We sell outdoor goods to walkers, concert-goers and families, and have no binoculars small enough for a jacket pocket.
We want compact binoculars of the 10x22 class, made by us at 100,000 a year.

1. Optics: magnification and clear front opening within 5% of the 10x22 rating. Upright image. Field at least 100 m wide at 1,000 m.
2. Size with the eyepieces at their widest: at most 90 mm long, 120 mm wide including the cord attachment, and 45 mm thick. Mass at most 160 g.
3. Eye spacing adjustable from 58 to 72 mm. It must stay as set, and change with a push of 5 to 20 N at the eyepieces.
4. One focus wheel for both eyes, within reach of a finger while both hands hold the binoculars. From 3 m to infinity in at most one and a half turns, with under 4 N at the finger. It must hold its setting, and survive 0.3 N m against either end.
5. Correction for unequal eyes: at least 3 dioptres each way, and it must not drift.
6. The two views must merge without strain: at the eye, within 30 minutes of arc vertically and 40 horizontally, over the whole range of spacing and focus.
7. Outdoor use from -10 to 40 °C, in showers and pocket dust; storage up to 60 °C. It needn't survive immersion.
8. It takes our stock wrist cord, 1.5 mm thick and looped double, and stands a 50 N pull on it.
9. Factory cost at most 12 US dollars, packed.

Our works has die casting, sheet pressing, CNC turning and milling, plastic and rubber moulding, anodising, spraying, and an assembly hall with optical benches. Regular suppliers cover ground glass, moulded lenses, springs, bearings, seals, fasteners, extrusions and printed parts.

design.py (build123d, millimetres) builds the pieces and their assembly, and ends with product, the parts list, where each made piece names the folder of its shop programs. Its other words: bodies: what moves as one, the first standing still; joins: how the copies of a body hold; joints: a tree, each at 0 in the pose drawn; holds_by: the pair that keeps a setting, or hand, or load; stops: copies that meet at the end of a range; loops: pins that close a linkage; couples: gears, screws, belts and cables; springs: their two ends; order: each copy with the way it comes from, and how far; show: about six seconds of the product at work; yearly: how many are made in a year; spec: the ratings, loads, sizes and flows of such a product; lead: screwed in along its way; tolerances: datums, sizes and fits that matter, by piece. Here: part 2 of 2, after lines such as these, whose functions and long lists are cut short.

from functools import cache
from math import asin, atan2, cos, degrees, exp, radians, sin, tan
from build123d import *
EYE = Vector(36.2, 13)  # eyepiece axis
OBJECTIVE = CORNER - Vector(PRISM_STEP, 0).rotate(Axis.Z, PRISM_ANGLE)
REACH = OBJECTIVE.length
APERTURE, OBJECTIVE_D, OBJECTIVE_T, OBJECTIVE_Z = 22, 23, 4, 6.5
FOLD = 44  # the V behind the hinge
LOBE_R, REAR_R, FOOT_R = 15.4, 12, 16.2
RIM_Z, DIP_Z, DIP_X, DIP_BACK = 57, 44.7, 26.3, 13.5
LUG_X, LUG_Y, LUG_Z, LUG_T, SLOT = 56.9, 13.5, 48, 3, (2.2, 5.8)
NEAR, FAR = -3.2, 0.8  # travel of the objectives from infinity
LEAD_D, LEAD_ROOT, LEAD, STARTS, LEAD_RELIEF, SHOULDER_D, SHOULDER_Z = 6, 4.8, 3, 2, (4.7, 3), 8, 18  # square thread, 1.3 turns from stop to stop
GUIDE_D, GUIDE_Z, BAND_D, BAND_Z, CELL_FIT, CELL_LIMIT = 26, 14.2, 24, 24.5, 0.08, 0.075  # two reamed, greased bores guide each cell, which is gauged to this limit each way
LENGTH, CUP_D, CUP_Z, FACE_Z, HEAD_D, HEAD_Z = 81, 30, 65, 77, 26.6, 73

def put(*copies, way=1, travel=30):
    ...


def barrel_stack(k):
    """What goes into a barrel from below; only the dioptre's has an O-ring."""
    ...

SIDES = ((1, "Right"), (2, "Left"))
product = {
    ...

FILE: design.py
    "order": [
        put("Right shell-1"),
        {"put": ["Left shell-1"], "from": [1, 0, 0], "travel": 30},
        put("Hinge pin-1", way=-1, travel=55),
        put("Hinge washer-1"), put("Disc spring-1"), put("Disc spring-2"), put("Hinge nut-1"),
        {"group": "focus", "steps": [
            put("Spindle-1"),
            {**put("Focus nut-1", way=-1, travel=14), "lead": LEAD, "at": [0, 0, 0]},
            put("Stop washer-1", way=-1), put("Stop screw-1", way=-1), put("End cap-1", way=-1),
            *[{"put": [f"{side} cell-1"], "from": [way * OBJECTIVE.X / REACH, OBJECTIVE.Y / REACH, 0], "travel": 15} for way, side in ((-1, "Right"), (1, "Left"))]]},
        put("@focus", way=-1, travel=65),
        *[step for k, side in SIDES for step in (
            {"group": f"prisms {k}", "steps": [put(f"{side} prism seat-1"), put(f"First prism-{k}"), put(f"Second prism-{k}", way=-1)]},
            {"group": f"cover {k}", "steps": [put(f"{side} cover-1"), put(f"@prisms {k}", way=-1, travel=35), put(f"Seat screw-{k}", f"Seat screw-{k + 2}", way=-1)]},
            put(f"@cover {k}", travel=40),
            put(f"Cover screw-{k}", f"Cover screw-{k + 2}"),
            put(f"Eyepiece ring-{k}"),
            {"group": f"eyepiece {k}", "steps": [put(f"Barrel-{k}"), *[put(copy, way=-1) for copy in barrel_stack(k)]]},
            put(f"@eyepiece {k}"))],
        put("Knob washer-1"), put("Knob spring-1"), put("Knob-1"), put("Spindle screw-1"), put("Badge-1"),
        # Last, on the collimator and seen through the eyepieces: each objective gets the ring for its focus, is slid on it until its axis is parallel to the hinge, and cemented by UV
        put("Objective ring-1", "Objective ring-2", way=-1), put("Objective-1", "Objective-2", way=-1), put("Retainer-1", "Retainer-2", way=-1),
        # The right eyepiece is turned to the left one's focus, and both rings are fixed
        *[{"put": [f"Set screw-{k}"], "from": [way, 0, 0], "travel": 6} for k, way in ((1, 1), (2, -1))],
        put("Eyecup-1", "Eyecup-2"),
    ],
    "tolerances": {f"{side} cell": {"features": [{"at": [0, (d - CELL_FIT) / 2, z], "size": [-CELL_LIMIT, CELL_LIMIT]} for d, z in ((GUIDE_D, OBJECTIVE_Z), (BAND_D, BAND_Z))]} for _, side in SIDES},
    "spec": {
        "size": [LUG_X + EYE.X + LOBE_R, None, LENGTH],
        "grams": 146,
        "use": "hand-held, outdoor",
        "work": [{"drive": "focus", "by": "finger", "out": "left travel", "travel": FAR - NEAR, "newtons": 5}],
        "loads": [{"on": "Right shell-1", "newtons": 50, "way": [0, 0, 1], "at": [1.5 - LUG_X, LUG_Y + LUG_T / 2, RIM_Z - 2]}],
    },
    "show": [
        {"move": {"fold": FOLD}, "seconds": 1.2},
        {"move": {"fold": 18}, "seconds": 0.8},
        {"move": {"focus": 340}, "seconds": 1.6},
        {"move": {"dioptre": 100}, "seconds": 1},
        {"move": {"fold": 0, "focus": 0, "dioptre": 0}, "seconds": 1.5},
    ],
}
